**Kick-off: 96-well non-skirted PCR plate, 0.2 mL**

Research and diagnostic labs run several makes of thermal cycler and want one single-use plate that suits them all. We expect to sell 1,000,000 a year.

What it must meet:
- 96 wells, 8 × 12, at 9 mm pitch, for multichannel pipettes, strip caps and cycler blocks.
- Each well holds at least 0.2 mL under its closure. Usual fills are 10 to 100 µL.
- Block pockets are 17° included cones with mouths of 5.6 to 6.4 mm. Their floors lie at least 12.5 mm below the level where the cone measures, or would measure, 6.0 mm. The recess round the block is 132 × 81 mm.
- Heated lids press with up to 300 N at 105 °C. They reach sealing faces 7.5 to 12.5 mm above the block and follow 0.5 mm of unevenness.
- The well wall delays the sample by no more than 1 s.
- Users close it with film or strip caps. The caps have hollow plugs 2.5 mm long with a 5.65 mm bead, which needs 0.05 to 0.25 mm of squeeze on diameter. Pushing one in may take up to 60 N, with the plate in a block.

In use:
- One person lifts it out after a run, by its two ends, without leaving a bend.
- Bench scissors cut it into smaller sets.
- Orientation shows by eye and touch. There is a writing space of at least 35 × 3 mm.
- Storage at -20 °C, one empty autoclave run at 121 °C, wiping with ethanol or dilute bleach.
- Nothing in it may disturb the reaction.

Mass: 16 g at most. Factory cost: €0.40 at most, before tooling.

We have clean moulding, thermoforming, welding, printing and packing rooms. Outside we use toolmakers, film converters, extruders, metal pressers, machinists and sterilisers.

**Design reasoning**

**What the cycler and the user ask of each well**

1. *Loads.* The lid gives 300 / 96 = 3.1 N a well, hot. A strip cap is harsher: up to 60 N on one well, but cold. Both go down through the well into the block. Getting the plate out again loads the deck.

2. *Height datum.* I measure heights from the tips. The pocket cone fixes the well's outside: 17° included, with a 6.0 mm shoulder. I put that shoulder 11 mm above the tip. The pocket floor is at least 12.5 mm below the shoulder, so the tip hangs 1.5 mm clear and the cones alone locate the plate.

**One piece or several**

3. *One moulding.* A stiff frame carrying separate soft wells would lie flatter. It needs a second material and a second shot or a joining step, which works against €0.40, and a stiff frame resists scissors. Thermoforming is cheap, but each well has about 12 times the area of its mouth. An average wall of 0.25 mm would then need sheet about 3 mm thick, and the deck would stay that thick. Injection moulding lets the deck and wells have their own thicknesses.

4. *Medical polypropylene.* It stands 121 °C, ethanol and dilute bleach, and flows into thin walls. Polystyrene softens near 100 °C. Polycarbonate is stiffer but flows poorly at 0.25 mm. The resin has a blue tint, and no filler or release agent that could reach the sample.

**A wall thin enough for heat, a neck long enough for the lid**

5. *Cone wall 0.25 mm.* The delay is roughly thickness² / diffusivity: 0.25² / 0.1 = 0.6 s. A 0.5 mm wall would take 2.5 s and miss the target. No rib stands on the cone, because a rib would hold it off the block and leave an air gap.

6. *A neck above the cone.* Below the shoulder a well holds only about 0.13 mL, so a nearly cylindrical neck supplies the rest. It grows from 6.0 mm outside at the shoulder to 6.4 mm under the deck, with a wall of 0.38 to 0.45 mm. A 0.3 mm radius blends it into the deck.

7. *Overall height 20.7 mm.* The sealing faces stand 8.4 mm above a block with 6.4 mm mouths and 11.0 mm above one with 5.6 mm mouths. Both suit the lids. A plate 5 mm lower would stand only 3.4 mm above the first block, out of the lid's reach.

8. *Strength down the well.* The axial stress is highest where the cone enters a 5.6 mm pocket: 5.6 mm outside, 5.09 mm inside, 4.25 mm². The lid puts 3.13 / 4.25 = 0.74 MPa there. A 60 N cap push puts 14 MPa there, about half the yield of cold polypropylene.

**One mouth for film and caps**

9. *Separate sealing rings.* Film on a plain deck would spread the applicator's force over the whole sheet. Instead each mouth has a rim 7.1 mm across, standing 0.4 mm above a low 8.4 mm collar. The flat land on it is 0.58 mm wide, and the lands are the highest faces on the plate.

10. *A straight cap seat.* The bore is 5.5 ± 0.07 mm, so the 5.65 mm bead is squeezed by 0.08 to 0.22 mm. The seat runs parallel for 1.8 mm. With 1° of draft it would lose 0.06 mm on diameter over that length, nearly the whole tolerance on one side. Above it, a lead-in 0.7 mm deep at 15° opens to 5.9 mm, so the bead enters freely and centres itself.

**A deck that bends but does not crease**

11. *Deck 120 × 73 × 0.8 mm.* The end margins leave 6.3 mm beyond the outer collars for fingers. The sides leave only 0.8 mm.

12. *Why 0.8 mm.* With friction of 0.2, a 300 N lid wedges the cones so that they need 300 × (0.2 − 0.1495) / (0.2 + 0.1495) = 43 N to free, or 21.5 N at each end. I estimate that a margin yields near 27 N. Strength goes with thickness squared, so a 0.5 mm deck would yield near 11 N. A 1.5 mm deck would bring the plate to about 17.6 g, over the limit.

13. *Cutting and marking.* Scissors have 1.9 mm between rims and 2.6 mm between necks, through 0.8 to 0.9 mm of deck and collar. The H12 corner is cut off by 5 mm and the other three are rounded to 4 mm. A matt panel of 44 × 4 mm lies beside column 12. It is raised 0.1 mm, so it does not notch the margin, and it stays 0.4 mm below the lands.

**Filling 96 thin tubes evenly**

14. *A gate under every tip.* Gates in the end margins would need less tooling, but the melt would cross up to 60 mm of deck and then run down the thin walls. It would reach the two sides of a core pin at different times, push the pin aside and trap air at the tip. A hot-runner gate under each well fills evenly round its pin. The longest path is about 75 wall thicknesses: 35 in the cone, 23 in the neck, the rest in the floor and deck. There is no runner to scrap or trim, which serves the cost target at this volume.

15. *Room for the gate.* The round tip has a 1.2 mm flat for a 0.5 mm gate. Inside, the floor has a flat as wide, which keeps the wall within 0.3 mm all round the tip. A fully round floor would thicken it to about 0.4 mm at the edge of the flat, for 0.4² / 0.1 = 1.6 s, over the 1 s allowed. A gate pip of about 0.1 mm still hangs clear of the pocket floor.

**Making**

- Straight-pull mould, parted on the underside of the deck. The fixed half forms the outsides of the wells.
- Polished core pins in the moving half form the bores and rims, so no tool joint crosses a land.
- Draft: 1° in the bore below the seat, about 1.4° outside the neck, 5° on the rim, 30° on collar and panel.
- Vent pins at the 77 crossings between wells, where the flow fronts meet.
- The plate shrinks onto the pins, so a stripper plate pushes the deck off evenly.
- No bought parts apart from resin, tint and packing.

**Assembly**

Nothing is joined.
1. Blend resin and tint.
2. Mould, cool and strip in the cleanroom.
3. Check for short shots, flash and warp.
4. Leak-test the wells, and test samples for DNA and nucleases.
5. Bag in tens, ten bags to a case.

**Check against the brief**

- 96 wells, 8 × 12, 9 mm pitch: met. Each well is specified within a 0.35 mm zone.
- Capacity: met, 0.30 mL below a plug.
- Pockets and recess: met, 1.5 mm under the tips (1.4 mm under the pip); 120 × 73 mm overall.
- Lid reach: met, 8.4 to 11.0 mm.
- Lid force: 0.74 MPa on a whole plate; creep at 105 °C to be tested. Not shown for cut sets: eight wells alone would take 300 / 8 = 37.5 N each, or 8.8 MPa, hot. The smallest set that may run by itself has to be worked out before release.
- Unevenness: lands specified within ±0.2 mm when seated; to be tested. The deck is packed through thin cones, so flatness is the main moulding risk.
- Heat delay: by estimate 0.6 s through the cone and 0.3² / 0.1 = 0.9 s through the wall of the round tip, to be tested. The tip does not touch the block. About 4 µL lies there, so the smallest fills suffer most. What the air gap beneath it adds, and whether the melt spreads evenly from the gate through 0.3 mm, must be tested. A 100 µL fill reaches 9.5 mm, just below the top of the lowest block.
- Film: to be tested.
- Caps: squeeze 0.08 to 0.22 mm if the bores hold ±0.07 mm. Push estimated at 37 N, and up to 55 N at the limits; to be tested. Caps made for 5.2 mm mouths will not hold.
- Lift-out under film: 21.5 N against about 27 N an end. This is a thin margin, to be tested: at a friction of 0.22 in place of 0.2 the pull rises to about 29 N an end, and the margin would bend for good. The end margins, still 0.8 mm thick in the model that follows, must therefore be made thicker, by an amount yet to be worked out within the 2 g left. The user must pull both ends together, and press the plate home on its rims. Missed where caps are pushed in with the plate in the cycler's block: by the same sum, 37 N on a well wedges it so that it needs about 5 N to free, or 43 N for the eight wells at one end. Caps must instead go in on a rack that bears the deck from below, so that only the lid wedges the cones; as the brief has them pushed in with the plate in a block, the buyer is asked whether such a rack, sold apart, will do.
- Scissors: to be tested.
- Orientation and writing space: met. There are no row letters or column numbers, so users count from the cut corner.
- Autoclave, wiping and purity: to be tested, as is handling at -20 °C, where polypropylene is less tough.
- Mass: met, 14 g (about 15,500 mm³ at 0.9 g/cm³).
- Cost: not costed; resin, machine time, tests and packing have yet to be priced against the €0.40. The 96-tip hot runner makes the tool dear.
- Volume: one cavity at an assumed 12 s cycle needs about 3,300 hours a year.

The thin deck has a further price. Held by one end, a full plate droops by an estimated 9 mm, so it is carried by both. Robots need a carrier.

The model that follows has no rack for capping. This holds up its release, because the buyer has yet to answer. With a yes, the rack still has to be worked out: its bars must pass between necks 2.6 mm apart and bear a 60 N push on any well.

design.py (build123d, millimetres) builds the pieces and their assembly, and ends with product, the parts list, where each made piece names the folder of its shop programs. Its other words: bodies: what moves as one, the first standing still; order: each copy with the way it comes from, and how far; carries: the load of its use; yearly: how many are made in a year; spec: the ratings, loads, sizes and flows of such a product; tolerances: datums, sizes and fits that matter, by piece.

FILE: design.py
"""96-well non-skirted PCR plate, 0.2 mL: one thin-walled polypropylene moulding."""
from math import cos, radians, tan

from build123d import *


# Grid: standard "pitch 9", for multichannel pipettes, cap strips and cycler blocks
PITCH = 9
COLUMNS, ROWS = 12, 8

LENGTH, WIDTH = 120, 73
HEIGHT = 20.7
DECK_T = 0.8
CORNER_R = 4
CORNER_CUT = 5  # marks H12
PANEL_L, PANEL_W, PANEL_INSET = 44, 4, 0.5  # matt writing panel beside column 12
PANEL_H = 0.1

# Mouth: a low collar on the deck, and on it a rim with a flat land for film
COLLAR_D, RIM_D = 8.4, 7.1
COLLAR_H, RIM_H = 0.1, 0.4
FLANK, RIM_FLANK = 30, 5  # draft of collar and panel, and of the rim
BORE_D = 5.5  # seat of a 0.2 mL strip cap; its hollow plug is taken to have a sealing bead of 5.65
SEAT_DEPTH = 2.5  # the bore is straight as deep as the plug goes
LEAD_IN, LEAD_ANGLE = 0.7, 15  # for caps and pipette tips

# Well: the 6.0 shoulder and 17 degree cone of the standard "tube 0.2", on a neck that thickens toward the deck
SHOULDER_D, CONE_L, CONE_ANGLE = 6, 11, 17
NECK_D = 6.4  # under the deck
TIP_H, TIP_FLAT_D = 1.2, 1.2  # round tip, with a small flat in its middle for the well's gate
CONE_WALL = 0.25
FLOOR_T = 0.3  # over the gate, and the most that the tip's wall reaches
DRAFT = 1  # bore below the seat
ROOT_R = 0.3  # blend from neck to deck

COLLAR_TOP = HEIGHT - RIM_H
DECK_TOP = COLLAR_TOP - COLLAR_H
DECK_Z = DECK_TOP - DECK_T


def slope(angle):
    return tan(radians(angle))


def cone_r(z):
    """Outside radius of a well's cone at height z."""
    return SHOULDER_D / 2 - (CONE_L - z) * slope(CONE_ANGLE / 2)


def well_body():
    """The solid outside of one well, standing on its tip: rim, collar, neck and cone."""
    rim, collar, shoulder = RIM_D / 2, COLLAR_D / 2, SHOULDER_D / 2
    flat, root = (TIP_FLAT_D / 2, 0), (NECK_D / 2, DECK_Z)
    with BuildPart() as body:
        with BuildSketch(Plane.XZ) as section:
            with BuildLine():
                side = Polyline(flat, (0, 0), (0, HEIGHT),
                                (rim - RIM_H * slope(RIM_FLANK), HEIGHT), (rim, COLLAR_TOP),
                                (collar - COLLAR_H * slope(FLANK), COLLAR_TOP), (collar, DECK_TOP),
                                (collar, DECK_Z), root, (shoulder, CONE_L), (cone_r(TIP_H), TIP_H))
                TangentArc(side @ 1, flat, tangent=side % 1)
            make_face()
            fillet(section.vertices().sort_by_distance(root)[0], ROOT_R)
        revolve(axis=Axis.Z)
    return body.part


def well_bore():
    """The room in one well: lead-in, cap seat, drafted bore, cone and round floor."""
    bore, seat_z = BORE_D / 2, HEIGHT - SEAT_DEPTH
    lean = radians(CONE_ANGLE / 2)
    wall = CONE_WALL / cos(lean)
    floor = (TIP_FLAT_D / 2, FLOOR_T)  # a flat as wide as the tip's, or the wall would thicken round it
    # The inner cone runs from where a ball on the floor would touch it up to the drafted bore.
    foot_z = FLOOR_T + (cone_r(FLOOR_T) - wall) * cos(lean)
    knee_z = (bore - seat_z * slope(DRAFT) - cone_r(0) + wall) / (tan(lean) - slope(DRAFT))
    with BuildPart() as room:
        with BuildSketch(Plane.XZ):
            with BuildLine():
                side = Polyline(floor, (0, FLOOR_T), (0, HEIGHT), (bore + LEAD_IN * slope(LEAD_ANGLE), HEIGHT),
                                (bore, HEIGHT - LEAD_IN), (bore, seat_z),
                                (cone_r(knee_z) - wall, knee_z), (cone_r(foot_z) - wall, foot_z))
                TangentArc(side @ 1, floor, tangent=side % 1)
            make_face()
        revolve(axis=Axis.Z)
    return room.part


def make_plate():
    body, bore = well_body(), well_bore()
    with BuildPart() as plate:
        # Deck, with one cut corner and three round ones
        with BuildSketch(Plane.XY.offset(DECK_Z)) as outline:
            Rectangle(LENGTH, WIDTH)
            h12, *others = outline.vertices().sort_by_distance((LENGTH / 2, -WIDTH / 2))
            fillet(others, CORNER_R)
            chamfer(outline.vertices().sort_by_distance(h12)[0], CORNER_CUT)
        extrude(amount=DECK_T)
        # Writing panel
        with BuildSketch(Plane.XY.offset(DECK_TOP)):
            with Locations((LENGTH / 2 - PANEL_INSET - PANEL_W / 2, 0)):
                Rectangle(PANEL_W, PANEL_L)
        extrude(amount=PANEL_H, taper=FLANK)
        # Wells
        with GridLocations(PITCH, PITCH, COLUMNS, ROWS):
            add(body)
            add(bore, mode=Mode.SUBTRACT)
    return plate.part


if __name__ == "__main__":
    assembly = Compound(children=[
        Location((0, 0, 0)) * make_plate(),  # Plate-1
    ])

# Limits of every well, gauged on the four corner wells with the plate seated in a block
BORE_TOL = 0.07  # keeps the cap's bead 0.08 to 0.22 tight
WELL_POSITION = 0.35  # diameter of the zone
LAND_TOL = 0.2  # over the whole plate, within the travel of a sprung lid

GRAMS = 14
WEIGHT = round(GRAMS * 0.0098, 2)
LID_FORCE = 300
FRICTION = 0.2  # PP on the block
# The pull that frees the cones once the lid has wedged them in
WEDGED = round(LID_FORCE * (FRICTION - slope(CONE_ANGLE / 2)) / (FRICTION + slope(CONE_ANGLE / 2)))

GRID_X, GRID_Y = PITCH * (COLUMNS - 1) / 2, PITCH * (ROWS - 1) / 2
LAND_R = (RIM_D + BORE_D) / 4
CORNER_WELLS = [(x, y) for y in (GRID_Y, -GRID_Y) for x in (-GRID_X, GRID_X)]  # A1, A12, H1, H12
SEATS = [[x + BORE_D / 2, y, HEIGHT - SEAT_DEPTH / 2] for x, y in CORNER_WELLS]
LANDS = [[x + LAND_R, y, HEIGHT] for x, y in CORNER_WELLS]
A1 = [*CORNER_WELLS[0], HEIGHT]
MIDDLE_RIM = [PITCH / 2 - LAND_R, PITCH / 2, HEIGHT]
END_MARGIN = [-(LENGTH + PITCH * COLUMNS) / 4, 0, DECK_TOP]

product = {
    "name": "96-well non-skirted PCR plate, 0.2 mL",
    "yearly": 1000000,
    "pieces": {"Plate": {"folder": "plate", "material": "PP medical", "finish": "clear #8fc3d6 plastic"}},
    "bodies": {"plate": ["Plate-1"]},
    "order": [{"put": ["Plate-1"]}],
    "carries": [{"on": ["Plate-1"], "newtons": LID_FORCE}],
    "tolerances": {"Plate": {"datums": [MIDDLE_RIM, *SEATS[:2]], "features": [
        *[{"at": seat, "size": [-BORE_TOL, BORE_TOL], "position": WELL_POSITION} for seat in SEATS],
        *[{"at": land, "place": LAND_TOL} for land in LANDS]]}},
    "spec": {
        "size": [LENGTH, WIDTH, HEIGHT],
        "grams": GRAMS,
        "mates": [["Plate-1", "tube 0.2"], ["Plate-1", "pitch 9"]],
        "wetted": ["Plate-1"],
        "meets": ["water", "ethanol", "bleach", "autoclave"],
        "range_c": [-20, 121],  # 121 only in the autoclave, empty; 105 under the lid
        "rcf": 2000,  # standing in a support
        # Rack, block, film and caps are sold apart; a run takes film or caps; cap forces are for one well.
        "acts": [
            {"act": "lift", "mate": "bench", "from": 0, "to": 30, "grip": "Plate-1", "at": END_MARGIN,
             "by": ["weight"], "curve": [[0, 0], [1, WEIGHT], [30, WEIGHT]], "source": "worked"},
            {"act": "stand in rack", "mate": "tube 0.2 hole", "from": 0, "to": CONE_L, "grip": "Plate-1", "at": END_MARGIN,
             "hold": "rack", "by": ["weight", "cones on the rack's holes"],
             "curve": [[0, -WEIGHT], [10.8, -WEIGHT], [CONE_L, 1]], "source": "estimated"},
            {"act": "press film on", "mate": "sealing film", "from": 0, "to": 0.1, "grip": "sealing film", "at": MIDDLE_RIM,
             "hold": "Plate-1", "by": ["adhesive"], "curve": [[0, 0], [0.05, 8], [0.1, 30]], "source": "estimated"},
            {"act": "strip cap", "mate": "strip cap", "from": 0, "to": SEAT_DEPTH, "grip": "strip cap", "at": A1,
             "hold": "Plate-1", "by": ["bead of the plug on the lead-in", "friction of the bead in the seat"],
             "curve": [[0, 0], [0.9, 0], [1.2, 37], [1.4, 15], [2.4, 13], [SEAT_DEPTH, 40]], "source": "worked"},
            # Lowered by its margins, then pressed home on the rims
            {"act": "plate in nest", "mate": "tube 0.2 hole", "from": 0, "to": CONE_L, "grip": "Plate-1", "at": MIDDLE_RIM,
             "hold": "cycler block", "by": ["cones wedging in the block"],
             "curve": [[0, -WEIGHT], [10.5, -WEIGHT], [10.8, 2], [CONE_L, 10]], "source": "estimated"},
            {"act": "heated lid clamp", "mate": "heated lid", "from": 0, "to": 0.5, "grip": "heated lid", "at": MIDDLE_RIM,
             "hold": "Plate-1", "by": ["springs of the cycler's lid"],
             "curve": [[0, 0], [0.2, 50], [0.5, LID_FORCE]], "source": "estimated"},
            # A hand at each end margin; each takes half of the wedging, then half of the weight
            {"act": "lift out of block", "mate": "tube 0.2 hole", "from": 0, "to": CONE_L, "grip": "Plate-1", "at": END_MARGIN,
             "hold": "cycler block", "by": ["cones clinging to the block", "weight"],
             "curve": [[0, 0], [1, WEDGED / 2], [1.5, WEIGHT / 2], [CONE_L, WEIGHT / 2]], "source": "worked"},
            {"act": "seal peel", "mate": "sealing film", "from": 0, "to": LENGTH, "grip": "sealing film", "at": A1,
             "hold": "Plate-1", "by": ["adhesive"],
             "curve": [[0, 0], [6, 12], [15, 8], [110, 8], [LENGTH, 0]], "source": "estimated"},
            {"act": "pull strip cap", "mate": "strip cap", "from": 0, "to": SEAT_DEPTH, "grip": "strip cap", "at": A1,
             "hold": "Plate-1", "by": ["friction of the bead in the seat"],
             "curve": [[0, 0], [0.1, 13], [1.3, 15], [1.6, 0], [SEAT_DEPTH, 0]], "source": "worked"},
        ],
    },
}
